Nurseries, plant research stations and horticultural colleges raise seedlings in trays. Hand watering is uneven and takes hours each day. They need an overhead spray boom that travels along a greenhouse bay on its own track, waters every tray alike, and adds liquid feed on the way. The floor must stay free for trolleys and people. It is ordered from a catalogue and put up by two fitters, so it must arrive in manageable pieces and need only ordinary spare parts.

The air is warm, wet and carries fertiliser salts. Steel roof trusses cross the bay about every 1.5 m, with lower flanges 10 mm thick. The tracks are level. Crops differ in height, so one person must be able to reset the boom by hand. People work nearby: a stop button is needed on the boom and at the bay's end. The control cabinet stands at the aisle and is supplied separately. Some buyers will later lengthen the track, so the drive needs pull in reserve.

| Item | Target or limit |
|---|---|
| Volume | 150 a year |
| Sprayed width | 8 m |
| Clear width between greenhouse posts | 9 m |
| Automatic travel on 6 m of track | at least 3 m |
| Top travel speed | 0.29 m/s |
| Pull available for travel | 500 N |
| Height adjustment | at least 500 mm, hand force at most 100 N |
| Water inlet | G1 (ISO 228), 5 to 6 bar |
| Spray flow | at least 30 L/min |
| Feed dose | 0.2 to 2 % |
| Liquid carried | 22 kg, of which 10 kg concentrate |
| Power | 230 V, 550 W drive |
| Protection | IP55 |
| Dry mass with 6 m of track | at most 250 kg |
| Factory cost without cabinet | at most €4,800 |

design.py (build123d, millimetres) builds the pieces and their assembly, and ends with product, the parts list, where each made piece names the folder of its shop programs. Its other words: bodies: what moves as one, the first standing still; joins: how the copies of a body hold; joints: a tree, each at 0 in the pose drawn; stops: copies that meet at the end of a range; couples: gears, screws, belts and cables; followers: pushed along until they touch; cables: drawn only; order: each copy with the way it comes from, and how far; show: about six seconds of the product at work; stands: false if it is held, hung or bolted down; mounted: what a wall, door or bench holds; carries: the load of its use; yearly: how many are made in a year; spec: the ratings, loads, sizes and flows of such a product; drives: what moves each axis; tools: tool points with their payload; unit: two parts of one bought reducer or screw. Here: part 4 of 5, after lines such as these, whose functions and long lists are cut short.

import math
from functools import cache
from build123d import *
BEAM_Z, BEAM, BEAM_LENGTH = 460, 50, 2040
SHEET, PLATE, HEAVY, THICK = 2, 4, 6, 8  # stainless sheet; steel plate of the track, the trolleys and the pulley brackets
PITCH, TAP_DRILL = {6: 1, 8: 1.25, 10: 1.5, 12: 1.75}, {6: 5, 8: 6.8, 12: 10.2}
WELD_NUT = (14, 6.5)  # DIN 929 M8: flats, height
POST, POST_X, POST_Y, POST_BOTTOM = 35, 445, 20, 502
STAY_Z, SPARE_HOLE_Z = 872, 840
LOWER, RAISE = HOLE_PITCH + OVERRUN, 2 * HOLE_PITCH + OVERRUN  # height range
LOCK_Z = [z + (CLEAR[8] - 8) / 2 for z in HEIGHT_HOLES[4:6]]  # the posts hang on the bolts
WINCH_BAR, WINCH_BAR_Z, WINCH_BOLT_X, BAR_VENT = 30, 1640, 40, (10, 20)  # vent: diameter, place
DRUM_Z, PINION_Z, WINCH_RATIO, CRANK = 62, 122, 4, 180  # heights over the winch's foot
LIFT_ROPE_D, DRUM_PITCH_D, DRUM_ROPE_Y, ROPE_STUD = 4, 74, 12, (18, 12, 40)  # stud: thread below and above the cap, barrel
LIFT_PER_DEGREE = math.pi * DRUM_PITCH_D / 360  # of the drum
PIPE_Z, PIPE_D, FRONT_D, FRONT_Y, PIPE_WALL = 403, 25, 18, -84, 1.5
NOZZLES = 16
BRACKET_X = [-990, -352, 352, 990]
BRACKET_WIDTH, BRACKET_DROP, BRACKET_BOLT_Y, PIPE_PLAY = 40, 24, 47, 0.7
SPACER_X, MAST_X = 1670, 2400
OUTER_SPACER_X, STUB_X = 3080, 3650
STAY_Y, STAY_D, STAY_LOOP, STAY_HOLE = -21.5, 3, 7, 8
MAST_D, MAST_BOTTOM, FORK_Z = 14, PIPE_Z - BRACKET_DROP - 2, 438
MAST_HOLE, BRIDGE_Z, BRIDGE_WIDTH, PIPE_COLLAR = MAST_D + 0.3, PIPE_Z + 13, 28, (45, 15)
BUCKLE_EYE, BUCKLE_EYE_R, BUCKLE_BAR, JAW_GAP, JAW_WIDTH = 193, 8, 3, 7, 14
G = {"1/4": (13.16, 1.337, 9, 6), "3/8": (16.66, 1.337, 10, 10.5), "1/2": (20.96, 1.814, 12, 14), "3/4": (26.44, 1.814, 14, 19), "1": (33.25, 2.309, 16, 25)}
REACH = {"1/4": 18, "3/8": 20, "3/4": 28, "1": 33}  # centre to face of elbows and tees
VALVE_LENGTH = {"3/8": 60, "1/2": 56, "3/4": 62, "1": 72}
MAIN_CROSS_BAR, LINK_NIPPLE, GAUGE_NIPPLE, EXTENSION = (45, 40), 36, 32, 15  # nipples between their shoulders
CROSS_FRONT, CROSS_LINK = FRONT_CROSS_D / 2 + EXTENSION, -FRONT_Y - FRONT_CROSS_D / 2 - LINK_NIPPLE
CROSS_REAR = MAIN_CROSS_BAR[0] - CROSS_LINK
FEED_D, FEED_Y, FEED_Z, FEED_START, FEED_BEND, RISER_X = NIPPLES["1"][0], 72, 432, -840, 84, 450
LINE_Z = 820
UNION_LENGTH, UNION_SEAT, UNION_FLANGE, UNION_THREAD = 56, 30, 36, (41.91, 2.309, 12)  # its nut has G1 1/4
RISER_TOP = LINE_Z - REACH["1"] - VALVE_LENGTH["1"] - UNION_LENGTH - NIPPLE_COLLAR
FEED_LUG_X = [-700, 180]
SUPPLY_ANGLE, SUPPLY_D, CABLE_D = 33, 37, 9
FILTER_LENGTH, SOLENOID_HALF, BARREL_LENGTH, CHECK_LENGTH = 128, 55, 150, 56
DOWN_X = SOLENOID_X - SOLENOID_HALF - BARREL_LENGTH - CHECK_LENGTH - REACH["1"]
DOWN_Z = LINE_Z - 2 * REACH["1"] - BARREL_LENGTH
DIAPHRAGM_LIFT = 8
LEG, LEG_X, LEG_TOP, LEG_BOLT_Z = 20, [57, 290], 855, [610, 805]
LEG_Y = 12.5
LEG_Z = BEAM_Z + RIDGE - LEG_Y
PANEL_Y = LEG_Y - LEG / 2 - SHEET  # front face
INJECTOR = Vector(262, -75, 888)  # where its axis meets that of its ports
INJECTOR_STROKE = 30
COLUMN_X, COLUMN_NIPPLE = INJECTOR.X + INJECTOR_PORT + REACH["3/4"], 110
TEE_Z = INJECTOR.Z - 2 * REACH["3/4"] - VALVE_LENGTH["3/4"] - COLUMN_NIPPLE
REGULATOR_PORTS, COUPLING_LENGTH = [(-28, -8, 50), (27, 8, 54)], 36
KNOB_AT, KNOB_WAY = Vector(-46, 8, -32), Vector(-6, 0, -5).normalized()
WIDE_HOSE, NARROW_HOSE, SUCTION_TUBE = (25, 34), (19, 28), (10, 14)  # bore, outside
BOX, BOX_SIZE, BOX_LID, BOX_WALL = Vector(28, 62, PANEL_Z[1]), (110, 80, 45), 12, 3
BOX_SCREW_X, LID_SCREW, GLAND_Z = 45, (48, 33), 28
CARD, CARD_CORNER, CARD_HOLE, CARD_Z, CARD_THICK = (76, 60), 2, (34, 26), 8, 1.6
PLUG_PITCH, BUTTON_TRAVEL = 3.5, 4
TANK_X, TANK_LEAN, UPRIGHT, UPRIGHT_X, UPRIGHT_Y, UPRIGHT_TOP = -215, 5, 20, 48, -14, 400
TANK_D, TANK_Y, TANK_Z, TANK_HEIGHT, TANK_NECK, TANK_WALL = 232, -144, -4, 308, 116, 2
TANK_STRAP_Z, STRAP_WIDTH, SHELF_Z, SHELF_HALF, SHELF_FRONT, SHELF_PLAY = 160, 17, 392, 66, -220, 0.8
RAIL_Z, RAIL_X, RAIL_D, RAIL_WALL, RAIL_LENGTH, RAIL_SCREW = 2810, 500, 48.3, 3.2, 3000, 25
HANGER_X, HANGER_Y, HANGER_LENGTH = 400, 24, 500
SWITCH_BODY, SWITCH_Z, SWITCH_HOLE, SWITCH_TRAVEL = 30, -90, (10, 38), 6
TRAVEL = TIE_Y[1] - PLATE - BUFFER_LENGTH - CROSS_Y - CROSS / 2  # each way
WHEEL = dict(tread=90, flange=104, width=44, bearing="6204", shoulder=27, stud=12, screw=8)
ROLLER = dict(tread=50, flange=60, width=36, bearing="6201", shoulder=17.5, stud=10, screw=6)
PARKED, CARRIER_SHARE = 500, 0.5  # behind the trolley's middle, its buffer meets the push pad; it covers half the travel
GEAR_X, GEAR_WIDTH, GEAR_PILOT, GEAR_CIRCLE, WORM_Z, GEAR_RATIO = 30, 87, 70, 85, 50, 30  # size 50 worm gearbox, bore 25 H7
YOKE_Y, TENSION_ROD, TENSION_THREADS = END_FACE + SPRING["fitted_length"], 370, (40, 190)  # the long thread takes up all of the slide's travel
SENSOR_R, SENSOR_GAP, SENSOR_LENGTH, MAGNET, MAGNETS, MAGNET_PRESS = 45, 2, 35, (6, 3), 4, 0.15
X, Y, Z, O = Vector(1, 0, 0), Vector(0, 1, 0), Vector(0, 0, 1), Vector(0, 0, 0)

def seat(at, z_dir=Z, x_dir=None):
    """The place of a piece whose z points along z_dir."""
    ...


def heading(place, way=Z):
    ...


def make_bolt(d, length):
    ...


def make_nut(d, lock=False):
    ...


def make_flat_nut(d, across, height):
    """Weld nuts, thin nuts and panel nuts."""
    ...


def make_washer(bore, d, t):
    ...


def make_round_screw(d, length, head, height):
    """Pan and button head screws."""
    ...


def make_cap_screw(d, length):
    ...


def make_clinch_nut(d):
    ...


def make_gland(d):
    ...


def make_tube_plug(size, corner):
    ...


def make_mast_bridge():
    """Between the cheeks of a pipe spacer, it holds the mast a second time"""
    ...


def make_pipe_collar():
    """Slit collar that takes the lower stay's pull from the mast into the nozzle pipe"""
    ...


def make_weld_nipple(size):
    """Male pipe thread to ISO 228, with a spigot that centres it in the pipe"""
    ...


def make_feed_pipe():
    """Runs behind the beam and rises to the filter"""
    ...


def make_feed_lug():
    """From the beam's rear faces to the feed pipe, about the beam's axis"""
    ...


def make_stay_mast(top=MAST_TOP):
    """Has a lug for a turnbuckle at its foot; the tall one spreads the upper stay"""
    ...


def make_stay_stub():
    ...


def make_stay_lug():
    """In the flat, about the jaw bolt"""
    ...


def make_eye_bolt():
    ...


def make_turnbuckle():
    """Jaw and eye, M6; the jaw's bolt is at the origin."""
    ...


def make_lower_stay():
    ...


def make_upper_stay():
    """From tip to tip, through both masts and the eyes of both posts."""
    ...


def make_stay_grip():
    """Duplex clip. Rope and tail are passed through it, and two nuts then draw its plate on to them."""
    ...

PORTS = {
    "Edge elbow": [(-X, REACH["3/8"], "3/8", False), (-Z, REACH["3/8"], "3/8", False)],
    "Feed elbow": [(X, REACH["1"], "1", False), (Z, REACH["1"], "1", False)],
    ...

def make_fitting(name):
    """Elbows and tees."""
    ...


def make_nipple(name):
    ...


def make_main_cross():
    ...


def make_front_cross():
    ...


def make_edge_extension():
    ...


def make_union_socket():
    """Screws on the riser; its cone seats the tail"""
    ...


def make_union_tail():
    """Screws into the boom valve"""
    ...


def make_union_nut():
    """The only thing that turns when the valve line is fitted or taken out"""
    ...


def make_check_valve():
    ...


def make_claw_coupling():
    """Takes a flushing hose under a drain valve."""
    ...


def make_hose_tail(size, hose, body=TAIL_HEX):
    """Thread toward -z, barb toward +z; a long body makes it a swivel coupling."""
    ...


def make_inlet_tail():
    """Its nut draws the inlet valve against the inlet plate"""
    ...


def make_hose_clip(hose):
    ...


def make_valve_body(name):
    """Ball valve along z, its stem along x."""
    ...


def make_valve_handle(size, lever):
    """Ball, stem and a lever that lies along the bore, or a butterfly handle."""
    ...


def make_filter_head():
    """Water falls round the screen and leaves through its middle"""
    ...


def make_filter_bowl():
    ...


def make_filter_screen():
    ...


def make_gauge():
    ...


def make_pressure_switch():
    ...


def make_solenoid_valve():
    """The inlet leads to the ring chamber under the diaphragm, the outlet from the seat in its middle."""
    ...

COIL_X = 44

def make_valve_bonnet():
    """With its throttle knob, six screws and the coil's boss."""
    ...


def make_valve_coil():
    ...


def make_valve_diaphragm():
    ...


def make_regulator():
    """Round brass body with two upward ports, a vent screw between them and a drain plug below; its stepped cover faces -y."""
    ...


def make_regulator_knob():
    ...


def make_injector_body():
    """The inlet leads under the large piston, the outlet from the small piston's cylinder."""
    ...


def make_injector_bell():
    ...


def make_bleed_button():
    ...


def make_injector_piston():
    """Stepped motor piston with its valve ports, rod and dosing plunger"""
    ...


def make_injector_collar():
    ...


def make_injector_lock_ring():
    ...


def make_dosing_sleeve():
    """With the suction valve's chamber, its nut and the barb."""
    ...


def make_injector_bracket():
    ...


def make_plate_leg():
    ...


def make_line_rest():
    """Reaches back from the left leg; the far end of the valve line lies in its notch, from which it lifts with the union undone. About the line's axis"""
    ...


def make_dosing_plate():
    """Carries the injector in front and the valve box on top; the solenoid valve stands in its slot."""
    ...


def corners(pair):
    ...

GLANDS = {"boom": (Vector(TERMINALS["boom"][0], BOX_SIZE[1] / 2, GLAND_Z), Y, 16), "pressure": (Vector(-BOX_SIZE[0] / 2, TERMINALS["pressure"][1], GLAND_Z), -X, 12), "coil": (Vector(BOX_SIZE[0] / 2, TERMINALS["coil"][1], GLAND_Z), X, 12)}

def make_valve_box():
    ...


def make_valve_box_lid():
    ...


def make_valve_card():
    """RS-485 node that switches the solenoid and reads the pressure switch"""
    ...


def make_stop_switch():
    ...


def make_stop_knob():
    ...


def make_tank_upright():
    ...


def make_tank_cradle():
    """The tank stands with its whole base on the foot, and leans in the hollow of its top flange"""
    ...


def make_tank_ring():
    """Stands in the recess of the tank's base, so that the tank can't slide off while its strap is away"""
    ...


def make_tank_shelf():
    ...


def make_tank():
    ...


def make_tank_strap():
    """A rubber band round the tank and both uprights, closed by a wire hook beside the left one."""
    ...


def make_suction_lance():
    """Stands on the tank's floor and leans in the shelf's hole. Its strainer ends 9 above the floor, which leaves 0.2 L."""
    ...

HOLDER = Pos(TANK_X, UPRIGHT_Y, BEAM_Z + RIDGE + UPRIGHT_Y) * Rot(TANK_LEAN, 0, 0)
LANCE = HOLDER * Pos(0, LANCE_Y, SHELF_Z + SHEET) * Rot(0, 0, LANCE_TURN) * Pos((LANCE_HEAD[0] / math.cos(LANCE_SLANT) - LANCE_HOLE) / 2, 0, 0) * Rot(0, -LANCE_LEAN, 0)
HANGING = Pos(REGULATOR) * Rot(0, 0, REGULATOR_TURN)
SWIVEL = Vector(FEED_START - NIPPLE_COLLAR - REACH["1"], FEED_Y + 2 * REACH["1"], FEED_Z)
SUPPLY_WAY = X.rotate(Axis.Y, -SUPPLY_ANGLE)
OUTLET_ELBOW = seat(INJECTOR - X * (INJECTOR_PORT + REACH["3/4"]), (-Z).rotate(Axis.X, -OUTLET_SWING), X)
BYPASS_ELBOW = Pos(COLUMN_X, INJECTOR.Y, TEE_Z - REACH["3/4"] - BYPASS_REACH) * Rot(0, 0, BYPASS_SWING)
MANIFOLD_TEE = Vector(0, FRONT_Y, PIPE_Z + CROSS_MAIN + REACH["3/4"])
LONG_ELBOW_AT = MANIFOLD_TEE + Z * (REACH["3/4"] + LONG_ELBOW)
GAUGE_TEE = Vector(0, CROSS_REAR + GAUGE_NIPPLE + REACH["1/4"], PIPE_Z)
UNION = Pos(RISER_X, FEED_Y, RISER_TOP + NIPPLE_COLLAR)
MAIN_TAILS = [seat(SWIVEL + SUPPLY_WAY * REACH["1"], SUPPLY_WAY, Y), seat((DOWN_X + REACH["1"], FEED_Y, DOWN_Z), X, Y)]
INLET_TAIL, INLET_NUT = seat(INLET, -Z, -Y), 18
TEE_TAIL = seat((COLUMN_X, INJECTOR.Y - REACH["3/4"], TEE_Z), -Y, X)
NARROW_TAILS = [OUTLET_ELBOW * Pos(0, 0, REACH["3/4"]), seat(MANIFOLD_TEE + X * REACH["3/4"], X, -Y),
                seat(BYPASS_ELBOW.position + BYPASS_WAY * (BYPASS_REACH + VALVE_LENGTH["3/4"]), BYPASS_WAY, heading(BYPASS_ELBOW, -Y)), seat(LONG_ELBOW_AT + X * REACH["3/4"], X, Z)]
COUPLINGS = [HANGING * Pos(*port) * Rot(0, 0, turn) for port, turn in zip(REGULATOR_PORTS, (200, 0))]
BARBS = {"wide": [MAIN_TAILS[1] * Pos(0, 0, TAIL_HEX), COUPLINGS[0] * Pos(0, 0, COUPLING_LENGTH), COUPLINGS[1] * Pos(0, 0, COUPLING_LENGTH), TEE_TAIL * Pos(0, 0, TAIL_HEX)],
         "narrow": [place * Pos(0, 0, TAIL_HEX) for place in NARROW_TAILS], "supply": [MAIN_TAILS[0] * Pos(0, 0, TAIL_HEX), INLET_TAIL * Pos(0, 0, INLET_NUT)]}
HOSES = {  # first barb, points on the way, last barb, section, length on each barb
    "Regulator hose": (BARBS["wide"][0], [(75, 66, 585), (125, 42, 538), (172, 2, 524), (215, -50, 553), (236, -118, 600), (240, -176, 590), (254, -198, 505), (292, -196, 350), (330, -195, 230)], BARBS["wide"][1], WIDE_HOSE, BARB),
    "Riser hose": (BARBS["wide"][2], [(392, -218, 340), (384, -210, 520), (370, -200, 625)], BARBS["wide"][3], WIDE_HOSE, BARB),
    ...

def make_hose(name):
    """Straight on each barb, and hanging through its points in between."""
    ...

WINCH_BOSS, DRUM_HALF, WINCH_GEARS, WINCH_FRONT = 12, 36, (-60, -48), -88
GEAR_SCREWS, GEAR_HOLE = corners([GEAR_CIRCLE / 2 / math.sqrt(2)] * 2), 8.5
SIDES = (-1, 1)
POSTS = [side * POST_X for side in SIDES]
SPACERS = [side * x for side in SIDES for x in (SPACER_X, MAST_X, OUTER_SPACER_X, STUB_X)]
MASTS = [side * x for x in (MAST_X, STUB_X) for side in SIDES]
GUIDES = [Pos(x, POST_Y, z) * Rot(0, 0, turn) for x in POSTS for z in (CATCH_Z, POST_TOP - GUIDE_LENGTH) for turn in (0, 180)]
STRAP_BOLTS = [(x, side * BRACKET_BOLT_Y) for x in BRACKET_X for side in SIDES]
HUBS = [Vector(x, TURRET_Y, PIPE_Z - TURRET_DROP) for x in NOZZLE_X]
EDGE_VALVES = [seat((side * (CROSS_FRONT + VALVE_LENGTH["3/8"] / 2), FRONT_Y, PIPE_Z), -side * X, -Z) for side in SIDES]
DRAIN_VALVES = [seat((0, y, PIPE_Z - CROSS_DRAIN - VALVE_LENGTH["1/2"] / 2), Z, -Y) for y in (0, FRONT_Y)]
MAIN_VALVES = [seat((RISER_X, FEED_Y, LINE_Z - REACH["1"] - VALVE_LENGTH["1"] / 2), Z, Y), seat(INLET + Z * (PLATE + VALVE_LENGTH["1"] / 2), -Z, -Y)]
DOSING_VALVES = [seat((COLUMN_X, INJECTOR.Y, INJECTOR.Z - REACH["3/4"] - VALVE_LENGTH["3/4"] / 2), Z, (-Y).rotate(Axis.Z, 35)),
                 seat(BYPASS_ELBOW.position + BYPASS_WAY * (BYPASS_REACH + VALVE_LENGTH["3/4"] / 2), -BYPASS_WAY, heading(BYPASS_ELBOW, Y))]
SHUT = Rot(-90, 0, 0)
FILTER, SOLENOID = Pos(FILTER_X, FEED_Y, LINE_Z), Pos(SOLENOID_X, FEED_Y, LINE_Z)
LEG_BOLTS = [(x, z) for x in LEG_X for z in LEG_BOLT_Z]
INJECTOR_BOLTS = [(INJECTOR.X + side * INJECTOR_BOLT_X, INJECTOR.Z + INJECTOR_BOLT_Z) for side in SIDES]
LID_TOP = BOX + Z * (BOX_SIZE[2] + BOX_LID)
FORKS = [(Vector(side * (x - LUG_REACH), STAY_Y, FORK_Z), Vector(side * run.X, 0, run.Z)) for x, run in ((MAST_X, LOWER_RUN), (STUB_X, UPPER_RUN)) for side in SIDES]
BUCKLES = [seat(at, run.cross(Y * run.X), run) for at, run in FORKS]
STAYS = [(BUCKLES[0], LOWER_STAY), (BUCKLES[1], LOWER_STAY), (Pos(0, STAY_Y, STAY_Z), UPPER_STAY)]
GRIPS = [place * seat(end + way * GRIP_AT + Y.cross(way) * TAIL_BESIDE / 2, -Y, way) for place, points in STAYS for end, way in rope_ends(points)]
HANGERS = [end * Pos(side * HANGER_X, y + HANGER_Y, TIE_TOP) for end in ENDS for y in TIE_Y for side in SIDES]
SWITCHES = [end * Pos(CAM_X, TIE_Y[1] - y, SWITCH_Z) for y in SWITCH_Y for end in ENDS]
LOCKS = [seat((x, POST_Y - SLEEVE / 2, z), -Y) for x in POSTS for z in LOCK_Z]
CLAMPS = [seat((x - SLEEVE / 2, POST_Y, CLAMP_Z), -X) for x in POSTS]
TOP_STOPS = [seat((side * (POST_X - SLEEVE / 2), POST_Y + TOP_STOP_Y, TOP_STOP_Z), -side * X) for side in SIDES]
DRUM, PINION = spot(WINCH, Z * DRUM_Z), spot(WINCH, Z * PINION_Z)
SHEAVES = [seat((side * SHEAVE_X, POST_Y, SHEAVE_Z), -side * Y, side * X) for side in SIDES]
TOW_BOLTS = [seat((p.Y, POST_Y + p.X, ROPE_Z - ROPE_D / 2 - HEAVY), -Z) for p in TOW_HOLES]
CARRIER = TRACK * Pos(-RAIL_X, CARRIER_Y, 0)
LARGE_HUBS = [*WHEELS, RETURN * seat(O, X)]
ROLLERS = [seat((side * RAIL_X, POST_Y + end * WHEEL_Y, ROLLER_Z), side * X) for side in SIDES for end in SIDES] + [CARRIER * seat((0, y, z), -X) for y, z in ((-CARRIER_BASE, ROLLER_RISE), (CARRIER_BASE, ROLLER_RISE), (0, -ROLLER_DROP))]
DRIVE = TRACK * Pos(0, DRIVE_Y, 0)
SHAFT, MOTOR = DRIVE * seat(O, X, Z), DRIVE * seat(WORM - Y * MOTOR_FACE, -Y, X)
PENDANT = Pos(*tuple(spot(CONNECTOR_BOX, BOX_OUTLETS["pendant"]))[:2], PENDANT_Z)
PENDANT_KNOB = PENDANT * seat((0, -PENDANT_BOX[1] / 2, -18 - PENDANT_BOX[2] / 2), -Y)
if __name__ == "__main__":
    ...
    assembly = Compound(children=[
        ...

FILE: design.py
        Pos(0, 0, PIPE_Z) * make_main_cross(),  # Main cross-1
        Pos(0, FRONT_Y, PIPE_Z) * make_front_cross(),  # Front cross-1
        seat((0, -CROSS_LINK - LINK_NIPPLE / 2, PIPE_Z), Y) * make_nipple("Link nipple"),  # Link nipple-1
        seat((0, CROSS_REAR + GAUGE_NIPPLE / 2, PIPE_Z), Y) * make_nipple("Gauge nipple"),  # Gauge nipple-1
        Pos(GAUGE_TEE) * make_fitting("Gauge tee"),  # Gauge tee-1
        seat(GAUGE_TEE - X * REACH["1/4"], -X) * make_pressure_switch(),  # Pressure switch-1
        *[seat((side * (CROSS_FRONT - EXTENSION / 2), FRONT_Y, PIPE_Z), -side * X) * make_edge_extension() for side in SIDES],  # Edge extension
        *[place * make_valve_body("Edge valve") for place in EDGE_VALVES],  # Edge valve
        *[place * make_valve_handle("3/8", 0) for place in EDGE_VALVES],  # Edge handle
        *[place * make_valve_body("Drain valve") for place in DRAIN_VALVES],  # Drain valve
        *[place * SHUT * make_valve_handle("1/2", 80) for place in DRAIN_VALVES],  # Drain handle
        *[Pos(place.position - Z * VALVE_LENGTH["1/2"] / 2) * make_claw_coupling() for place in DRAIN_VALVES],  # Claw coupling
        *[Pos(side * MAST_X, STAY_Y, MAST_BOTTOM) * make_stay_mast() for side in SIDES],  # Stay mast
        *[Pos(side * STUB_X, STAY_Y, MAST_BOTTOM) * make_stay_stub() for side in SIDES],  # Stay stub
        *[Pos(x, STAY_Y, BRIDGE_Z) * make_mast_bridge() for x in MASTS],  # Mast bridge
        *[seat(at, Y, X * at.X) * Pos(0, 0, -HEAVY / 2) * make_stay_lug() for at, _ in FORKS],  # Stay lug
        *[seat((side * (MAST_X - BRACKET_WIDTH / 2), 0, PIPE_Z), -side * X, Y) * make_pipe_collar() for side in SIDES],  # Pipe collar
        *[place * make_turnbuckle() for place in BUCKLES],  # Turnbuckle
        *[seat(at - Y * JAW_WIDTH / 2, -Y) * make_bolt(6, 25) for at, _ in FORKS],  # Jaw bolt
        *[seat(at + Y * JAW_WIDTH / 2, Y) * make_nut(6, True) for at, _ in FORKS],  # Jaw nut
        *[seat((x, POST_Y - POST / 2, STAY_Z), -Y, X) * make_eye_bolt() for x in POSTS],  # Eye bolt
        *[seat((x, POST_Y + POST / 2, STAY_Z), Y) * make_nut(8, True) for x in POSTS],  # Eye nut
        *[place * make_lower_stay() for place in BUCKLES[:2]],  # Lower stay
        STAYS[2][0] * make_upper_stay(),  # Upper stay-1
        *[place * make_stay_grip() for place in GRIPS],  # Stay grip

        Pos(FEED_START, FEED_Y, FEED_Z) * make_feed_pipe(),  # Feed pipe-1
        *[place * make_weld_nipple("1") for place in (seat((FEED_START, FEED_Y, FEED_Z), -X), Pos(RISER_X, FEED_Y, RISER_TOP))],  # Feed nipple
        *[seat((x, 0, BEAM_Z), X, Y) * make_feed_lug() for x in FEED_LUG_X],  # Feed lug
        UNION * make_union_socket(),  # Union socket-1
        UNION * make_union_tail(),  # Union tail-1
        UNION * make_union_nut(),  # Union nut-1
        *[place * make_fitting("Feed elbow") for place in (seat((SWIVEL.X, FEED_Y, FEED_Z), Y, X), seat((DOWN_X, FEED_Y, LINE_Z), -Z, X), Pos(DOWN_X, FEED_Y, DOWN_Z))],  # Feed elbow
        *[place * make_fitting("Street elbow") for place in (seat(SWIVEL, SUPPLY_WAY, -Y), seat((RISER_X, FEED_Y, LINE_Z), -Z, -X))],  # Street elbow
        *[place * make_hose_tail("1", WIDE_HOSE[0]) for place in MAIN_TAILS],  # Main tail

        INLET_TAIL * make_inlet_tail(),  # Inlet tail-1
        *[place * Pos(0, 0, 6) * make_hose_clip(SUPPLY_D) for place in BARBS["supply"]],  # Supply clip
        *[place * make_valve_body("Main valve") for place in MAIN_VALVES],  # Main valve
        *[place * make_valve_handle("1", 115) for place in MAIN_VALVES],  # Main lever
        FILTER * make_filter_head(),  # Filter head-1
        FILTER * make_filter_screen(),  # Filter screen-1
        FILTER * make_filter_bowl(),  # Filter bowl-1
        *[place * make_gauge() for place in (FILTER * seat(Y * 50, Y, -X), seat(GAUGE_TEE + Y * REACH["1/4"], Y, -X))],  # Gauge
        SOLENOID * make_solenoid_valve(),  # Solenoid valve-1
        SOLENOID * make_valve_bonnet(),  # Valve bonnet-1
        SOLENOID * Pos(COIL_X, 0, 82) * make_valve_coil(),  # Valve coil-1
        SOLENOID * make_valve_diaphragm(),  # Valve diaphragm-1
        *[place * make_nipple("Barrel nipple") for place in (SOLENOID * seat(X * -(SOLENOID_HALF + BARREL_LENGTH / 2), X), Pos(DOWN_X, FEED_Y, (LINE_Z + DOWN_Z) / 2))],  # Barrel nipple
        seat((DOWN_X + REACH["1"] + CHECK_LENGTH / 2, FEED_Y, LINE_Z), -X) * make_check_valve(),  # Check valve-1
        HANGING * make_regulator(),  # Regulator-1
        HANGING * seat(KNOB_AT, KNOB_WAY) * make_regulator_knob(),  # Regulator knob-1
        *[place * make_hose_tail("3/4", WIDE_HOSE[0], COUPLING_LENGTH) for place in COUPLINGS],  # Coupling
        TEE_TAIL * make_hose_tail("3/4", WIDE_HOSE[0]),  # Tee tail-1
        *[place * make_hose_tail("3/4", NARROW_HOSE[0]) for place in NARROW_TAILS],  # Narrow tail
        *[place * Pos(0, 0, 6) * make_hose_clip(WIDE_HOSE[1]) for place in BARBS["wide"]],  # Wide clip
        *[place * Pos(0, 0, 6) * make_hose_clip(NARROW_HOSE[1]) for place in BARBS["narrow"]],  # Narrow clip
        Pos() * make_hose("Regulator hose"),  # Regulator hose-1
        Pos() * make_hose("Riser hose"),  # Riser hose-1
        Pos() * make_hose("Injector hose"),  # Injector hose-1
        Pos() * make_hose("Bypass hose"),  # Bypass hose-1
        Pos() * make_hose("Suction tube"),  # Suction tube-1
        *[place * make_fitting("Injector elbow") for place in (OUTLET_ELBOW, seat((COLUMN_X, INJECTOR.Y, INJECTOR.Z), -Z, -X))],  # Injector elbow
        *[place * make_valve_body("Dosing valve") for place in DOSING_VALVES],  # Dosing valve
        DOSING_VALVES[0] * make_valve_handle("3/4", 112),  # Dosing lever-1
        DOSING_VALVES[1] * SHUT * make_valve_handle("3/4", 0),  # Bypass handle-1
        Pos(COLUMN_X, INJECTOR.Y, TEE_Z + REACH["3/4"] + COLUMN_NIPPLE / 2) * make_nipple("Column nipple"),  # Column nipple-1
        Pos(COLUMN_X, INJECTOR.Y, TEE_Z) * make_fitting("Dosing tee"),  # Dosing tee-1
        BYPASS_ELBOW * make_fitting("Bypass elbow"),  # Bypass elbow-1
        Pos(MANIFOLD_TEE) * make_fitting("Manifold tee"),  # Manifold tee-1
        Pos(LONG_ELBOW_AT) * make_fitting("Long elbow"),  # Long elbow-1
        Pos(INJECTOR) * make_injector_body(),  # Injector body-1
        Pos(INJECTOR) * make_injector_bell(),  # Injector bell-1
        Pos(INJECTOR) * make_bleed_button(),  # Bleed button-1
        Pos(INJECTOR) * make_injector_piston(),  # Injector piston-1
        Pos(INJECTOR) * make_injector_collar(),  # Injector collar-1
        Pos(INJECTOR) * make_injector_lock_ring(),  # Injector lock ring-1
        Pos(INJECTOR) * make_dosing_sleeve(),  # Dosing sleeve-1
        Pos(INJECTOR) * make_injector_bracket(),  # Injector bracket-1
        *[seat((x, PANEL_Y - 14, z), -Y) * make_cap_screw(6, 20) for x, z in INJECTOR_BOLTS],  # Injector screw
        *[seat((x, PANEL_Y + SHEET, z), Y) * make_clinch_nut(6) for x, z in INJECTOR_BOLTS],  # Injector nut
        *[Pos(x, LEG_Y, LEG_Z) * make_plate_leg() for x in LEG_X],  # Plate leg
        seat((LEG_X[0] + LEG / 2, FEED_Y, LINE_Z), X, Y) * make_line_rest(),  # Line rest-1
        Pos() * make_dosing_plate(),  # Dosing plate-1
        *[seat((x, PANEL_Y, z), -Y) * make_bolt(6, 30) for x, z in LEG_BOLTS],  # Plate bolt
        *[seat((x, LEG_Y + LEG / 2, z), Y) * make_nut(6, True) for x, z in LEG_BOLTS],  # Plate nut
        Pos(BOX) * make_valve_box(),  # Valve box-1
        Pos(BOX + Z * BOX_SIZE[2]) * make_valve_box_lid(),  # Valve box lid-1
        *[seat(BOX + X * side * BOX_SCREW_X - Z * SHEET, -Z) * make_clinch_nut(4) for side in SIDES],  # Box nut
        *[Pos(BOX + X * side * BOX_SCREW_X + Z * BOX_WALL) * make_washer(4.3, 9, 0.8) for side in SIDES],  # Sealing washer
        *[Pos(BOX + X * side * BOX_SCREW_X + Z * (BOX_WALL + 0.8)) * make_round_screw(4, 10, 8, 3.1) for side in SIDES],  # Box screw
        *[Pos(LID_TOP + p - Z * 4) * make_round_screw(4, 16, 8, 3.1) for p in corners(LID_SCREW)],  # Lid screw
        Pos(BOX + Z * CARD_Z) * make_valve_card(),  # Valve card-1
        *[Pos(BOX + p + Z * (CARD_Z + CARD_THICK)) * make_round_screw(3, 6, 5.6, 2.4) for p in corners(CARD_HOLE)],  # Card screw
        seat(BOX + GLANDS["boom"][0], GLANDS["boom"][1]) * make_gland(16),  # Boom gland-1
        *[seat(BOX + GLANDS[name][0], GLANDS[name][1]) * make_gland(12) for name in ("pressure", "coil")],  # Small gland
        Pos(LID_TOP) * make_stop_switch(),  # Stop switch-1
        Pos(LID_TOP) * make_stop_knob(),  # Stop knob-1
        seat(LID_TOP - Z * BOX_WALL, -Z) * make_flat_nut(16, 20, 4),  # Stop switch nut-1
        *[HOLDER * Pos(side * UPRIGHT_X, 0, 0) * make_tank_upright() for side in SIDES],  # Tank upright
        *[HOLDER * Pos(side * UPRIGHT_X, 0, UPRIGHT_TOP) * make_tube_plug(UPRIGHT, 3) for side in SIDES],  # Upright plug
        HOLDER * make_tank_cradle(),  # Tank cradle-1
        HOLDER * Pos(0, TANK_Y, TANK_Z) * make_tank_ring(),  # Tank ring-1
        HOLDER * Pos(0, 0, SHELF_Z) * make_tank_shelf(),  # Tank shelf-1
        HOLDER * Pos(0, TANK_Y, TANK_Z) * make_tank(),  # Tank-1
        HOLDER * Pos(0, 0, TANK_STRAP_Z) * make_tank_strap(),  # Tank strap-1
        LANCE * make_suction_lance(),  # Suction lance-1
    ])


# ---------------------------------------------------------------- the product
STAINLESS, STEEL, ACETAL = "stainless steel 304", "mild steel S235", "acetal (POM)"
DULL, GALVANISED = "#8d8b88 stainless steel", "zinc steel"


def made(name, material, finish, folder=None):
    return {name: {"folder": folder or name.lower().replace(" ", "_"), "material": material, "finish": finish}}


def bought(what, finish, material, grams, *threads, **more):
    return {"bought": what, "finish": finish, "material": material, "grams": grams, **({"threads": list(threads)} if threads else {}), **more}


def standard(what, finish="stainless steel"):
    return {"bought": what, "finish": finish}


def thread(male, d, pitch, a, b):
    return {"male": male, "d": d, "pitch": pitch, "from": Vector(a), "to": Vector(b)}


def port_threads(ports):
    return [thread(male, *G[size][:2], way * face, way * (face + (G[size][2] if male else -G[size][2] - 1))) for way, face, size, male in ports]


def brass(name, what, grams):
    return {name: bought(what, "#a07f4e brass", "brass", grams, *port_threads(PORTS[name]))}


def tail(what, size, grams, finish="stainless steel", material=STAINLESS):
    return bought(what, finish, material, grams, *port_threads([(-Z, 0, size, True)]))


def hose(name, what, grams, finish="black rubber", material="rubber EPDM"):
    return {name: bought(what, finish, material, grams, flexible=True)}


GEARMOTOR = "worm gearbox size 50, 30:1, with slip clutch 9 to 45 N m, IEC 71 motor 230 V 0.55 kW 1400 rpm IP55, thermal switch and 1024-pulse encoder"
NOZZLE = "triple nozzle body, clip for 25 mm pipe, with anti-drip valve, detent, caps and tips"
DOSER = "water-driven proportional injector G3/4, 2.5 m3/h, 0.2 to 2 %, with wall bracket"
SOLENOID_UNIT = "pilot solenoid valve G1, 24 V DC 8 W, normally closed, with throttle"
FILTER_UNIT, LIMIT = "screen filter G1, 80 micron", "roller plunger limit switch EN 50047, 1 NC, IP67"
HOIST, STATION = "hand winch 250 kg with load brake, 4:1 spur gearbox and two 4 mm ropes", "pendant emergency stop, mushroom 40 mm, latching, 2 NC, 24 V 3 A, IP65"
BUTTON, ENCLOSURE, REDUCER = "latching stop button 16 mm, 2 NC, 24 V 3 A, IP65", "IP65 enclosure 110 x 80 x 57, with brass inserts", "pressure regulator G3/4, 1 to 4 bar"
WHEEL_BEARING, ROLLER_BEARING = (f"ball bearing {sizes['bearing']}-2RS, stainless, sealed on both sides and greased for life" for sizes in (WHEEL, ROLLER))
VALVES = {size: f"ball valve G{size}, male-female" for size in VALVE_LENGTH}
BLACK, BLUE, RED = "#19191b plastic", "#2226a8 plastic", "#b01e24 paint"

# Screws that stay put and have no lock nut are set with thread locker, and clinch nuts are the hardened kind for stainless sheet
PIECES = {
    **{k: v for name in ("Centre beam", "Saddle", "Post socket", "Post", "Post guide", "Post spacer", "Pipe bracket", "Bracket strap", "Strap spacer", "Pipe spacer", "Nozzle pipe", "Front pipe", "Pipe nipple", "Front nipple", "Feed nipple", "Feed pipe", "Feed lug", "Stay mast",
                         "Stay stub", "Stay lug", "Mast bridge", "Plate leg", "Line rest", "Tank upright", "Tank cradle", "Tank ring", "Post cap") for k, v in made(name, STAINLESS, DULL).items()},
    **{k: v for name in ("Tank shelf", "Wheel axle", "Roller axle", "Sheave bush", "Hose hanger", "Hanger spacer") for k, v in made(name, STAINLESS, "stainless steel").items()},
    **made("Dosing plate", STAINLESS, "#58575a stainless steel"),
    **{k: v for name in ("Rail", "Rail tie", "Rail coupler", "Rail plug", "Drive beam", "Return beam", "Inlet plate", "Stop bracket", "Stop strut", "Strut foot", "Drive bracket", "Return slide", "Side plate", "Cross beam", "Post sleeve", "Sleeve mouth", "Tow plate",
                         "Rope clamp", "Switch cam", "Hose lug", "Push pad", "Carrier plate", "Winch bar", "Sheave cheek", "Spring yoke") for k, v in made(name, STEEL, GALVANISED).items()},
    **{k: v for name in ("Drive shaft", "Drive pulley") for k, v in made(name, "steel C45", GALVANISED).items()},
    **{k: v for name in ("Drive hood", "Return hood", "Cross brace", "Long brace") for k, v in made(name, "galvanised steel DX51D", GALVANISED).items()},
    **{k: v for name in ("Load wheel", "Guide roller", "Return pulley", "Sheave", "Rope guide") for k, v in made(name, ACETAL, "#e8e4d6 plastic").items()},
    **{k: {**v, "threads": port_threads(PORTS[name])} for name in ("Main cross", "Front cross") for k, v in made(name, "brass C360", "#a07f4e brass").items()},
    **made("Rope spring", "spring steel", "dark grey paint"),
    **made("Valve card", "FR4", "green"),
    **{name: standard(what) for name, what in {
        "Rail screw": "ISO7380 M8x16", "Rail washer": "ISO7089 M12", "Rail bolt": "ISO4017 M12x20", "Stop bolt": "ISO4017 M8x20", "Stop nut": "ISO7040 M8", "Jam nut": "ISO4035 M8", "Switch screw": "ISO4762 M4x40",
        "Switch nut": "ISO10511 M4", "Mount bolt": "ISO4017 M10x25", "Mount nut": "ISO7040 M10", "Gearbox screw": "ISO4017 M8x20", "Shaft screw": "ISO4017 M8x16", "Tension nut": "ISO4032 M10",
        "Hanger rod": f"ROD M10x{HANGER_LENGTH}", "Hanger nut": "ISO4032 M10", "Hood bolt": "ISO4017 M6x16", "Hood nut": "ISO7040 M6", "Height bolt": "ISO4017 M8x60", "Clamp bolt": "ISO4017 M8x20", "Top stop bolt": "ISO4017 M8x60",
        "Tow bolt": "ISO4017 M6x30", "Tow nut": "ISO7040 M6", "Hose hanger nut": "ISO7040 M6", "Wheel screw": "ISO4017 M8x16", "Wheel nut": "ISO7040 M12",
        "Roller screw": "ISO4017 M6x16", "Roller nut": "ISO7040 M10", "Saddle bolt": "ISO4017 M8x25", "Foot bolt": "ISO4017 M8x50",
        "Strap bolt": "ISO4017 M6x100", "Strap nut": "ISO7040 M6", "Set nut": "CLINCH M6", "Set bolt": "ISO4017 M6x16", "Jaw bolt": "ISO4017 M6x25", "Jaw nut": "ISO7040 M6", "Eye nut": "ISO7040 M8", "Injector screw": "ISO4762 M6x20",
        "Injector nut": "CLINCH M6", "Plate bolt": "ISO4017 M6x30", "Plate nut": "ISO7040 M6", "Box nut": "CLINCH M4", "Box screw": "ISO7045 M4x10", "Lid screw": "ISO7045 M4x16", "Card screw": "ISO7045 M3x6",
        "Earth bolt": "ISO4017 M6x16", "Earth nut": "ISO7040 M6", "Winch bolt": "ISO4017 M8x40", "Sheave bolt": "ISO4017 M8x80", "Sheave nut": "ISO7040 M8", "Hose hanger bolt": "ISO4017 M6x55", "Bumper nut": "ISO7040 M8",
        "Guide bolt": "ISO4017 M6x25", "Guide nut": "ISO7040 M6", "Sensor nut": "ISO4035 M12x1"}.items()},
    "Magnet": standard("MAGNET 6x3", "nickel"),
    "Sealing washer": standard("NYLON M4", "#e8e4d6 plastic"),
    "Earth terminal": bought("ring terminal M6, 2.5 mm2, tinned", "nickel", "copper", 2),
    "Relief nut": bought("gland lock nut M16 x 1.5", "nickel", "brass", 3, thread(False, 16, 1.5, O, Z * 3)),
    **dict.fromkeys(("Boom gland", "Relief gland"), standard("GLAND M16", "#c9cacc plastic")),
    "Small gland": standard("GLAND M12", "#c9cacc plastic"),
    **dict.fromkeys(("Saddle nut", "Foot nut", "Cap nut"), bought("weld nut DIN 929 M8, A2", "stainless steel", STAINLESS, 5, thread(False, 8, 1.25, O, Z * WELD_NUT[1]))),
    **dict.fromkeys(("Sleeve nut", "Buffer nut"), bought("weld nut DIN 929 M8", GALVANISED, STEEL, 5, thread(False, 8, 1.25, O, Z * WELD_NUT[1]))),  # chased with a tap after the zinc bath
    "Pipe collar": bought("slit clamp collar 25 x 45 x 15 with its M6 screw, A2", "stainless steel", STAINLESS, 125),
    "Wheel bearing inner": bought(WHEEL_BEARING, "stainless steel", "stainless steel 420", 30),
    "Wheel bearing outer": bought(WHEEL_BEARING, "stainless steel", "stainless steel 420", 76),
    "Roller bearing inner": bought(ROLLER_BEARING, "stainless steel", "stainless steel 420", 11),
    "Roller bearing outer": bought(ROLLER_BEARING, "stainless steel", "stainless steel 420", 26),
    "Wheel washer": bought("washer DIN 9021 M8, A2", "stainless steel", STAINLESS, 6),
    "Roller washer": bought("washer DIN 9021 M6, A2", "stainless steel", STAINLESS, 3),
    "Shaft washer": bought("shaft end washer 8.4 x 32 x 3, A2", "stainless steel", STAINLESS, 18),
    "Pulley key": bought("parallel key DIN 6885 A 8 x 7 x 22", "steel", "steel C45", 9),
    "Gearbox key": bought("parallel key DIN 6885 A 8 x 7 x 56", "steel", "steel C45", 24),
    "Beam clamp": bought("beam clamp M10 with retaining strap, galvanised", GALVANISED, "ductile iron", 210, thread(False, 10, 1.5, O, Z * 46)),
    "Buffer": bought("rubber buffer 40 x 45 with M8 stud", "black rubber", "rubber NR", 85, thread(True, 8, 1.25, O, Z * -18)),
    "Grommet": bought("rubber grommet 20 x 14, for 4 mm plate", "black rubber", "rubber EPDM", 2),
    "Limit switch": bought(LIMIT, "#d9a514 plastic", "PA6-GF30", 70),
    "Switch plunger": bought(LIMIT, "stainless steel", STAINLESS, 15),
    "Gearbox": bought(GEARMOTOR, "#3c5f8f paint", "aluminium A380", 2500, *[thread(False, 8, 1.25, (GEAR_X, p.X, p.Y), (GEAR_X + 13, p.X, p.Y)) for p in GEAR_SCREWS]),
    "Gearbox output": bought(GEARMOTOR, "steel", "steel C45", 1400),
    "Motor": bought(GEARMOTOR, "#3c5f8f paint", "aluminium A380", 5200),
    "Motor rotor": bought(GEARMOTOR, "steel", "steel C45", 2300),
    "Encoder": bought(GEARMOTOR, "aluminium", "aluminium 6061-T6", 250),
    "Haul rope": bought("wire rope 5 mm 7 x 19, stainless, 12.24 m", "stainless steel", "stainless steel 316", 1180),
    "Tension rod": bought(f"double-end stud M10 x {TENSION_ROD}, A2", "stainless steel", STAINLESS, 215, thread(True, 10, 1.5, O, Z * -TENSION_THREADS[0]), thread(True, 10, 1.5, Z * (TENSION_THREADS[1] - TENSION_ROD), Z * -TENSION_ROD)),
    "Rope sensor": bought("Hall sensor M12 x 1, 24 V, IP67", "nickel", "brass", 25, thread(True, 12, 1, O, Z * (SENSOR_LENGTH - 4))),
    "Connector box": bought("IP65 terminal box with nine glands, earth stud and 40-pole socket", "#b9bcbe paint", "aluminium A380", 850),
    "Stop pendant": bought(STATION, "#d9a514 plastic", "PC", 160),
    "Pendant knob": bought(STATION, "#b3202c plastic", "PC", 15),
    "Winch": bought(HOIST, GALVANISED, STEEL, 1400, *[thread(False, 8, 1.25, X * side * WINCH_BOLT_X, (side * WINCH_BOLT_X, 0, WINCH_BOSS)) for side in SIDES]),
    "Winch drum": bought(HOIST, GALVANISED, STEEL, 1200),
    "Winch crank": bought(HOIST, "#232325 paint", STEEL, 450),
    "Rope stud": bought("swage stud M8 for 4 mm rope, A4", "stainless steel", "stainless steel 316", 22, thread(True, 8, 1.25, Z * -ROPE_STUD[0], Z * ROPE_STUD[1])),
    "Beam plug": bought("ribbed tube plug 50 x 50", BLACK, "HDPE", 14),
    "Upright plug": bought("ribbed tube plug 20 x 20", BLACK, "HDPE", 3),
    "Eye bolt": bought("eye bolt M8 x 50, A2", "stainless steel", STAINLESS, 60, thread(True, 8, 1.25, O, Z * -50)),
    "Turnbuckle": bought("turnbuckle M6, jaw and eye, A4", "stainless steel", "stainless steel 316", 110),
    "Lower stay": bought("wire rope 3 mm 7 x 7, cut to 1.95 m", "#55565a stainless steel", "stainless steel 316", 70),
    "Upper stay": bought("wire rope 3 mm 7 x 7, cut to 7.15 m", "#55565a stainless steel", "stainless steel 316", 250),
    "Stay grip": bought("duplex wire rope clip 3 mm, A4", "stainless steel", "stainless steel 316", 15),
    "Nozzle body": bought(NOZZLE, BLACK, "PP", 70),
    "Turret": bought(NOZZLE, BLACK, "PP", 35),
    "Blue cap": bought(NOZZLE, "#1c62b8 plastic", "acetal (POM)", 8),
    "Yellow cap": bought(NOZZLE, "#c9a21a plastic", "acetal (POM)", 8),
    "Black cap": bought(NOZZLE, BLACK, "acetal (POM)", 8),
    "Edge nozzle": bought("edge nozzle G3/8 with anti-drip valve, cap and tip", BLACK, "PP", 35, *port_threads([(Z, 0, "3/8", True)])),
    "Edge cap": bought("edge nozzle G3/8 with anti-drip valve, cap and tip", "#1c62b8 plastic", "acetal (POM)", 8),
    "Flush cap": bought("end cap G1/2", BLACK, "PP", 6, *port_threads([(-Z, 0, "1/2", False)])),
    **brass("Edge elbow", "elbow G3/8", 55), **brass("Feed elbow", "elbow G1", 210), **brass("Street elbow", "elbow G1, male-female", 220), **brass("Injector elbow", "elbow G3/4", 130),
    **brass("Long elbow", "long elbow G3/4, male-female", 170), **brass("Bypass elbow", "45 degree elbow G3/4, male-female", 110), **brass("Dosing tee", "tee G3/4", 170), **brass("Manifold tee", "tee G3/4, one run male", 180),
    **brass("Link nipple", "barrel nipple G1/2 x 60", 75), **brass("Gauge nipple", "barrel nipple G1/4 x 50", 40), **brass("Gauge tee", "tee G1/4", 55), **brass("Edge extension", "extension G3/8 x 15, male-female", 30),
    "Union socket": bought("socket of a DN25 cone union, G1", "#a07f4e brass", "brass", 150, thread(False, *G["1"][:2], O, Z * (G["1"][2] + 1)), thread(True, *UNION_THREAD[:2], Z * (UNION_SEAT - UNION_THREAD[2]), Z * UNION_SEAT)),
    "Union tail": bought("male tail of a DN25 cone union, G1", "#a07f4e brass", "brass", 165, *port_threads([(Z, UNION_LENGTH, "1", True)])),
    "Union nut": bought("nut of a DN25 cone union", "#a07f4e brass", "brass", 125, thread(False, *UNION_THREAD[:2], Z * (UNION_SEAT - UNION_THREAD[2]), Z * UNION_FLANGE)),
    **brass("Barrel nipple", "barrel nipple G1 x 180", 480), **brass("Column nipple", "barrel nipple G3/4 x 140", 280),
    **brass("Edge valve", VALVES["3/8"], 100), **brass("Drain valve", VALVES["1/2"], 130),
    "Claw coupling": bought("claw coupling 40 mm, G1/2 male", "#a07f4e brass", "brass", 70, *port_threads([(Z, 0, "1/2", True)])),
    "Dosing valve": bought(VALVES["3/4"], "nickel", "brass", 220, *port_threads(PORTS["Dosing valve"])),
    "Main valve": bought(VALVES["1"], "nickel", "brass", 350, *port_threads(PORTS["Main valve"])),
    "Edge handle": bought(VALVES["3/8"], RED, "brass", 30),
    "Drain handle": bought(VALVES["1/2"], RED, "brass", 55),
    "Dosing lever": bought(VALVES["3/4"], "#232325 paint", "brass", 100),
    "Bypass handle": bought(VALVES["3/4"], "#232325 paint", "brass", 75),
    "Main lever": bought(VALVES["1"], "#232325 paint", "brass", 150),
    "Main tail": tail("hose tail G1 x 25", "1", 130), "Tee tail": tail("hose tail G3/4 x 25", "3/4", 100), "Narrow tail": tail("hose tail G3/4 x 19", "3/4", 85),
    "Inlet tail": bought("hose tail G1 female x 25", "stainless steel", STAINLESS, 140, thread(False, *G["1"][:2], O, Z * (G["1"][2] - 2))),
    "Coupling": tail("swivel hose coupling G3/4 x 25", "3/4", 220),
    "Supply clip": bought("worm-drive hose clip 32-50, A2", "stainless steel", STAINLESS, 24),
    "Wide clip": bought("worm-drive hose clip 25-40, A2", "stainless steel", STAINLESS, 22),
    "Narrow clip": bought("worm-drive hose clip 20-32, A2", "stainless steel", STAINLESS, 20),
    **hose("Regulator hose", "water hose 25 x 34, 10 bar, 0.93 m", 480), **hose("Riser hose", "water hose 25 x 34, 10 bar, 0.6 m", 310),
    **hose("Injector hose", "water hose 19 x 28, 10 bar, 0.8 m", 320), **hose("Bypass hose", "water hose 19 x 28, 10 bar, 0.33 m", 130),
    **hose("Suction tube", "suction tube 10 x 14, 1.2 m", 110, "#a9b8dc plastic", "silicone"),
    "Check valve": bought("check valve G1, male-female", BLACK, "PP", 110, *port_threads(PORTS["Check valve"])),
    "Filter head": bought(FILTER_UNIT, BLACK, "PP-GF30", 260, *port_threads(PORTS["Filter head"]), thread(False, *G["1/4"][:2], Y * 50, Y * 40)),
    "Filter bowl": bought(FILTER_UNIT, BLACK, "PP-GF30", 210),
    "Filter screen": bought(FILTER_UNIT, "stainless steel", STAINLESS, 70),
    "Gauge": tail("pressure gauge 63, 0 to 10 bar, G1/4 back entry", "1/4", 170),
    "Pressure switch": tail("pressure switch G1/4, 1 bar, 1 NO, 24 V", "1/4", 80, "#a07f4e brass", "brass"),
    "Solenoid valve": bought(SOLENOID_UNIT, BLACK, "PA6-GF30", 240, *port_threads(PORTS["Solenoid valve"])),
    "Valve bonnet": bought(SOLENOID_UNIT, BLACK, "PA6-GF30", 200),
    "Valve coil": bought(SOLENOID_UNIT, BLACK, "PA6-GF30", 90),
    "Valve diaphragm": bought(SOLENOID_UNIT, "black rubber", "rubber EPDM", 20),
    "Regulator": bought(REDUCER, "#8f6a42 brass", "brass", 1700, *[thread(False, *G["3/4"][:2], p, Vector(p) - Z * (G["3/4"][2] + 1)) for p in REGULATOR_PORTS], thread(False, 8, 1.25, KNOB_AT, KNOB_AT - KNOB_WAY * 13)),
    "Regulator knob": bought(REDUCER, "#27507f plastic", "PP", 10, thread(True, 8, 1.25, O, Z * -10)),
    "Injector body": bought(DOSER, BLUE, "PP", 420, *port_threads(PORTS["Injector body"])),
    "Injector bell": bought(DOSER, BLUE, "PP", 440),
    "Bleed button": bought(DOSER, "#2c2e30 plastic", "PP", 18),
    "Injector piston": bought(DOSER, "#d8d8d2 plastic", "PP", 260),
    "Injector collar": bought(DOSER, BLACK, "PP", 110),
    "Injector lock ring": bought(DOSER, "#c8c8c4 plastic", "PP", 20),
    "Dosing sleeve": bought(DOSER, BLACK, "PP", 170),
    "Injector bracket": bought(DOSER, BLACK, "PP", 80),
    "Valve box": bought(ENCLOSURE, "#c9cacc plastic", "PC", 95, *[thread(False, 4, 0.7, p + Z * BOX_SIZE[2], p + Z * (BOX_SIZE[2] - 12)) for p in corners(LID_SCREW)],
                        *[thread(False, 3, 0.5, p + Z * CARD_Z, p + Z * 2) for p in corners(CARD_HOLE)], *[thread(False, d, 1.5, at, at - way * BOX_WALL) for at, way, d in GLANDS.values()]),
    "Valve box lid": bought("lid for the " + ENCLOSURE, "#c9cacc plastic", "PC", 45),
    "Stop switch": bought(BUTTON, BLACK, "PA6-GF30", 12, thread(True, 16, 1, O, Z * -14)),
    "Stop knob": bought(BUTTON, "#b3202c plastic", "PC", 3),
    "Stop switch nut": bought("panel nut M16 x 1", BLACK, "PA6-GF30", 1, thread(False, 16, 1, O, Z * 4)),
    "Tank": bought("wide-neck tank 10 L with recessed base", "#d6d9d0 plastic", "HDPE", 560),
    "Tank strap": bought("rubber strap 17 x 3 with hook", "black rubber", "rubber EPDM", 55),
    "Suction lance": bought("suction lance 22 x 400 with strainer", "#4c4f56 plastic", "PVC", 70),
}


def copies(name, *numbers):
    """copies("Post", 2) is the second; copies("Post", 1, 4) the first four."""
    return [f"{name}-{k}" for k in range(numbers[0], numbers[-1] + 1)]


def firsts(*names):
    return [f"{name}-1" for name in names]


def every(*names):
    return [copy for name in names for copy in copies(name, 1, COUNT[name])]


COUNT = {
    **dict.fromkeys(PIECES, 1),
    **dict.fromkeys(("Side plate", "Cross beam", "Post sleeve", "Sleeve mouth", "Top stop bolt", "Switch cam", "Post", "Beam plug", "Saddle", "Saddle nut", "Saddle bolt", "Post socket", "Foot bolt", "Foot nut", "Nozzle pipe", "Flush cap",
                     "Front pipe", "Edge elbow", "Edge nozzle", "Edge cap", "Edge valve", "Drain valve", "Stay mast", "Stay stub", "Eye bolt", "Eye nut", "Lower stay", "Feed nipple", "Feed lug", "Street elbow", "Barrel nipple", "Coupling",
                     "Injector elbow", "Dosing valve", "Injector screw", "Injector nut", "Plate leg", "Box nut", "Box screw", "Small gland", "Tank upright", "Upright plug", "Shaft washer", "Shaft screw", "Rail coupler", "Mount bolt", "Mount nut", "Tension rod",
                     "Pipe collar", "Sealing washer", "Claw coupling", "Post cap", "Cap nut", "Rope stud", "Winch bolt", "Gauge", "Edge extension", "Cross brace", "Long brace"), 2),
    **dict.fromkeys(("Height bolt", "Mast bridge", "Pipe bracket", "Bracket strap", "Pipe nipple", "Front nipple", "Turnbuckle", "Jaw bolt", "Jaw nut", "Narrow tail", "Wide clip", "Narrow clip", "Plate bolt", "Plate nut",
                     "Lid screw", "Card screw", "Gearbox screw", "Jam nut", "Post spacer", "Stay lug", "Sheave cheek", "Sheave bush", "Sheave bolt", "Sheave nut"), 4),
    "Feed elbow": 3, "Sleeve nut": len(LOCKS + CLAMPS + TOP_STOPS), **dict.fromkeys(("Strap bolt", "Strap spacer", "Strap nut"), len(STRAP_BOLTS)), "Pipe spacer": len(SPACERS), "Set nut": len(BRACKET_X + SPACERS), "Set bolt": len(BRACKET_X + SPACERS), "Nozzle body": NOZZLES,
    "Beam clamp": len(HANGERS), "Hanger rod": len(HANGERS), "Post guide": len(GUIDES), "Tow bolt": len(TOW_BOLTS), "Tow nut": len(TOW_BOLTS), "Stay grip": len(GRIPS), "Magnet": MAGNETS,
}


def fixed_on_axle(kind, k):
    return [f"{kind} {part}-{k}" for part in ("axle", "washer", "screw", "nut")] + copies(f"{kind} bearing inner", 2 * k - 1, 2 * k)


def turning_on_axle(kind, k):
    return copies(f"{kind} bearing outer", 2 * k - 1, 2 * k)


def hose_hanger(k):
    return [f"Hose hanger-{k}", *[copy for name in ("Hanger spacer", "Hose hanger bolt", "Hose hanger nut") for copy in copies(name, 2 * k - 1, 2 * k)]]


HUB_LIST = [("Wheel", k + 1, f"Load wheel-{k + 1}" if k < 4 else "Return pulley-1", place) for k, place in enumerate(LARGE_HUBS)] + [("Roller", k + 1, f"Guide roller-{k + 1}", place) for k, place in enumerate(ROLLERS)]
HAND_VALVES = [  # joint, carrier, body, handle, place, range
    ("inlet valve", "track", "Main valve-2", "Main lever-2", MAIN_VALVES[1], [0, 90]),
    ("boom valve", "boom", "Main valve-1", "Main lever-1", MAIN_VALVES[0], [0, 90]),
    ("dosing valve", "boom", "Dosing valve-1", "Dosing lever-1", DOSING_VALVES[0], [0, 90]),
    ("bypass valve", "boom", "Dosing valve-2", "Bypass handle-1", DOSING_VALVES[1], [0, 90]),
    *[(f"edge valve {k}", "boom", f"Edge valve-{k}", f"Edge handle-{k}", EDGE_VALVES[k - 1], [0, 90]) for k in (1, 2)],
    *[(f"drain valve {k}", "boom", f"Drain valve-{k}", f"Drain handle-{k}", DRAIN_VALVES[k - 1], [0, 90]) for k in (1, 2)],
]
INJECTOR_PARTS = firsts("Injector body", "Injector bell", "Bleed button", "Injector collar", "Injector lock ring", "Dosing sleeve", "Injector bracket")
BODIES = {
    "track": ["Rail-1"],
    "trolley": every("Side plate", "Cross beam", "Post sleeve", "Sleeve mouth", "Sleeve nut", "Top stop bolt", "Tow plate", "Rope clamp", "Tow bolt", "Tow nut", "Switch cam", "Hose lug", "Push pad",
                     "Winch bar", "Winch", "Winch bolt", "Sheave cheek", "Sheave bush", "Sheave bolt", "Sheave nut") + hose_hanger(1)
    + [copy for kind in ("Wheel", "Roller") for k in range(1, 5) for copy in fixed_on_axle(kind, k)],
    "boom": every("Post", "Post guide", "Post spacer", "Centre beam", "Beam plug", "Saddle", "Saddle nut", "Jam nut", "Saddle bolt", "Post socket", "Foot bolt", "Foot nut", "Pipe bracket", "Bracket strap", "Strap spacer", "Strap bolt", "Strap nut", "Pipe spacer", "Set nut", "Set bolt",
                  "Nozzle pipe", "Pipe nipple", "Flush cap", "Front pipe", "Front nipple", "Edge elbow", "Edge nozzle", "Edge cap", "Nozzle body", "Main cross", "Front cross", "Pressure switch", "Edge valve", "Drain valve", "Stay mast", "Stay stub",
                  "Claw coupling", "Mast bridge", "Pipe collar", "Line rest", "Sealing washer", "Turnbuckle", "Jaw bolt", "Jaw nut", "Eye bolt", "Eye nut", "Lower stay", "Upper stay", "Feed pipe", "Feed nipple", "Feed lug", "Feed elbow", "Street elbow", "Filter head", "Filter screen", "Filter bowl", "Gauge", "Solenoid valve",
                  "Valve bonnet", "Valve coil", "Barrel nipple", "Check valve", "Regulator", "Regulator knob", "Coupling", "Tee tail", "Narrow tail", "Wide clip", "Narrow clip", *HOSES, "Injector elbow", "Dosing valve", "Column nipple", "Dosing tee",
                  "Bypass elbow", "Manifold tee", "Long elbow", "Injector screw", "Injector nut", "Plate leg", "Dosing plate", "Plate bolt", "Plate nut", "Valve box", "Valve box lid", "Box nut", "Box screw", "Lid screw", "Valve card", "Card screw",
                  "Boom gland", "Small gland", "Stop switch", "Stop switch nut", "Tank upright", "Upright plug", "Tank cradle", "Tank shelf", "Tank", "Tank strap", "Suction lance",
                  "Post cap", "Cap nut", "Rope stud", "Stay lug", "Stay grip", "Link nipple", "Gauge nipple", "Gauge tee", "Edge extension", "Union socket", "Union tail", "Union nut", "Tank ring")
    + INJECTOR_PARTS + copies("Main tail", 1, 2) + firsts("Main valve", "Supply clip"),
    "drive pulley": every("Drive shaft", "Drive pulley", "Pulley key", "Gearbox key", "Gearbox output", "Shaft washer", "Shaft screw"),
    "motor": ["Motor rotor-1"],
    "hose trolley": ["Carrier plate-1", "Buffer-3", "Bumper nut-1", *hose_hanger(2), *[copy for k in (5, 6, 7) for copy in fixed_on_axle("Roller", k)]],
    "winch": ["Winch crank-1"],
    "winch drum": ["Winch drum-1"],
    **{f"sheave {k}": [f"Sheave-{k}"] for k in (1, 2)},
    **{f"{kind.lower()} {k}": [wheel, *turning_on_axle(kind, k), *every("Magnet") * (wheel == "Return pulley-1")] for kind, k, wheel, _ in HUB_LIST},
    **{f"height bolt {k}": [f"Height bolt-{k}"] for k in range(1, 5)},
    **{f"clamp bolt {k}": [f"Clamp bolt-{k}"] for k in (1, 2)},
    **{f"plunger {k}": [f"Switch plunger-{k}"] for k in range(1, len(SWITCHES) + 1)},
    **{f"turret {k}": [f"{name}-{k}" for name in ("Turret", "Blue cap", "Yellow cap", "Black cap")] for k in range(1, NOZZLES + 1)},
    **{name: [handle] for name, _, _, handle, _, _ in HAND_VALVES},
    "piston": ["Injector piston-1"],
    "diaphragm": ["Valve diaphragm-1"],
    "stop button": ["Stop knob-1"],
    "pendant": ["Stop pendant-1"],
    "pendant button": ["Pendant knob-1"],
}


def joint(name, kind, on, at, axis, moves=None, **more):
    return {"name": name, "type": kind, "on": on, "moves": moves or name, "at": Vector(at), "axis": axis, **more}


def carrier_of(kind, k):
    return "trolley" if k <= 4 else "track" if kind == "Wheel" else "hose trolley"


BOLTS_OUT = {**{f"height bolt {k}": 50 * 360 for k in range(1, 5)}, **{f"clamp bolt {k}": 5 * 360 for k in (1, 2)}}
CRANK_PER_MM = WINCH_RATIO / LIFT_PER_DEGREE

JOINTS = [
    joint("travel", "slide", "track", (0, POST_Y, RAIL_Z), Y, "trolley", range=[-TRAVEL, TRAVEL]),  # on the two ladders drawn; more ladders and hose trolleys make it up to 200 m
    # The winch takes the boom's 770 N with 50 N at its crank, and holds it while the height bolts are out; in use these carry it, and the clamp bolts take up its play
    joint("winch", "hinge", "trolley", PINION, Y, range=[-LOWER * CRANK_PER_MM, RAISE * CRANK_PER_MM], after=BOLTS_OUT, holds_by=["Winch crank-1", "Winch-1"]),
    joint("winch drum", "hinge", "trolley", DRUM, -Y),
    joint("height", "slide", "trolley", (0, POST_Y, LOCK_Z[0]), Z, "boom", range=[-LOWER, RAISE], after=BOLTS_OUT),
    *[joint(f"sheave {k}", "hinge", "trolley", place.position, Y) for k, place in enumerate(SHEAVES, 1)],
    joint("drive pulley", "hinge", "track", DRIVE.position, X),
    joint("motor", "hinge", "track", MOTOR.position, Y),
    joint("hose trolley", "slide", "track", CARRIER.position, Y, range=[-TRAVEL * CARRIER_SHARE, TRAVEL * CARRIER_SHARE]),
    *[joint(f"{kind.lower()} {k}", "hinge", carrier_of(kind, k), place.position, X) for kind, k, _, place in HUB_LIST],
    *[joint(name, "screw", "trolley", place.position, heading(place), range=[0, BOLTS_OUT[name] if place in LOCKS else 12 * 360], pitch=PITCH[8], comes_out=True) for name, place in zip(BOLTS_OUT, LOCKS + CLAMPS)],
    *[joint(f"plunger {k + 1}", "slide", "track", place.position, Z, range=[0, SWITCH_TRAVEL]) for k, place in enumerate(SWITCHES)],
    *[joint(f"turret {k + 1}", "hinge", "boom", hub, Y, holds_by=[f"Turret-{k + 1}", f"Nozzle body-{k + 1}"]) for k, hub in enumerate(HUBS)],
    *[joint(name, "hinge", on, place.position, heading(place, X), range=span, holds_by=[handle, body]) for name, on, body, handle, place, span in HAND_VALVES],
    joint("piston", "slide", "boom", INJECTOR, Z, range=[0, INJECTOR_STROKE], holds_by="load"),
    joint("diaphragm", "slide", "boom", SOLENOID.position, Z, range=[0, DIAPHRAGM_LIFT], holds_by="load"),
    joint("stop button", "slide", "boom", LID_TOP, -Z, range=[0, BUTTON_TRAVEL], holds_by=["Stop knob-1", "Stop switch-1"]),
    joint("pendant", "ball", "track", PENDANT.position, Z, slack=True),  # it hangs on its cable
    joint("pendant button", "slide", "pendant", PENDANT_KNOB.position, Y, range=[0, BUTTON_TRAVEL], holds_by=["Pendant knob-1", "Stop pendant-1"]),
]


def joined(how, *pairs):
    return [[a, b, how] for a, b in pairs]


CHANNELS = every("Pipe bracket", "Pipe spacer")
MAST_FEET = {x: (mast, lug, bridge, f"Pipe spacer-{SPACERS.index(x) + 1}") for x, mast, lug, bridge in zip(MASTS, every("Stay mast", "Stay stub"), every("Stay lug"), every("Mast bridge"))}
GRIPPED = list(zip(every("Stay grip"), [stay for stay in every("Lower stay", "Upper stay") for _ in SIDES]))
HOSE_ENDS = [copy for copy in firsts("Regulator hose", "Riser hose", "Injector hose", "Bypass hose") for _ in SIDES]
CLIPS = list(zip(every("Wide clip", "Narrow clip"), HOSE_ENDS))
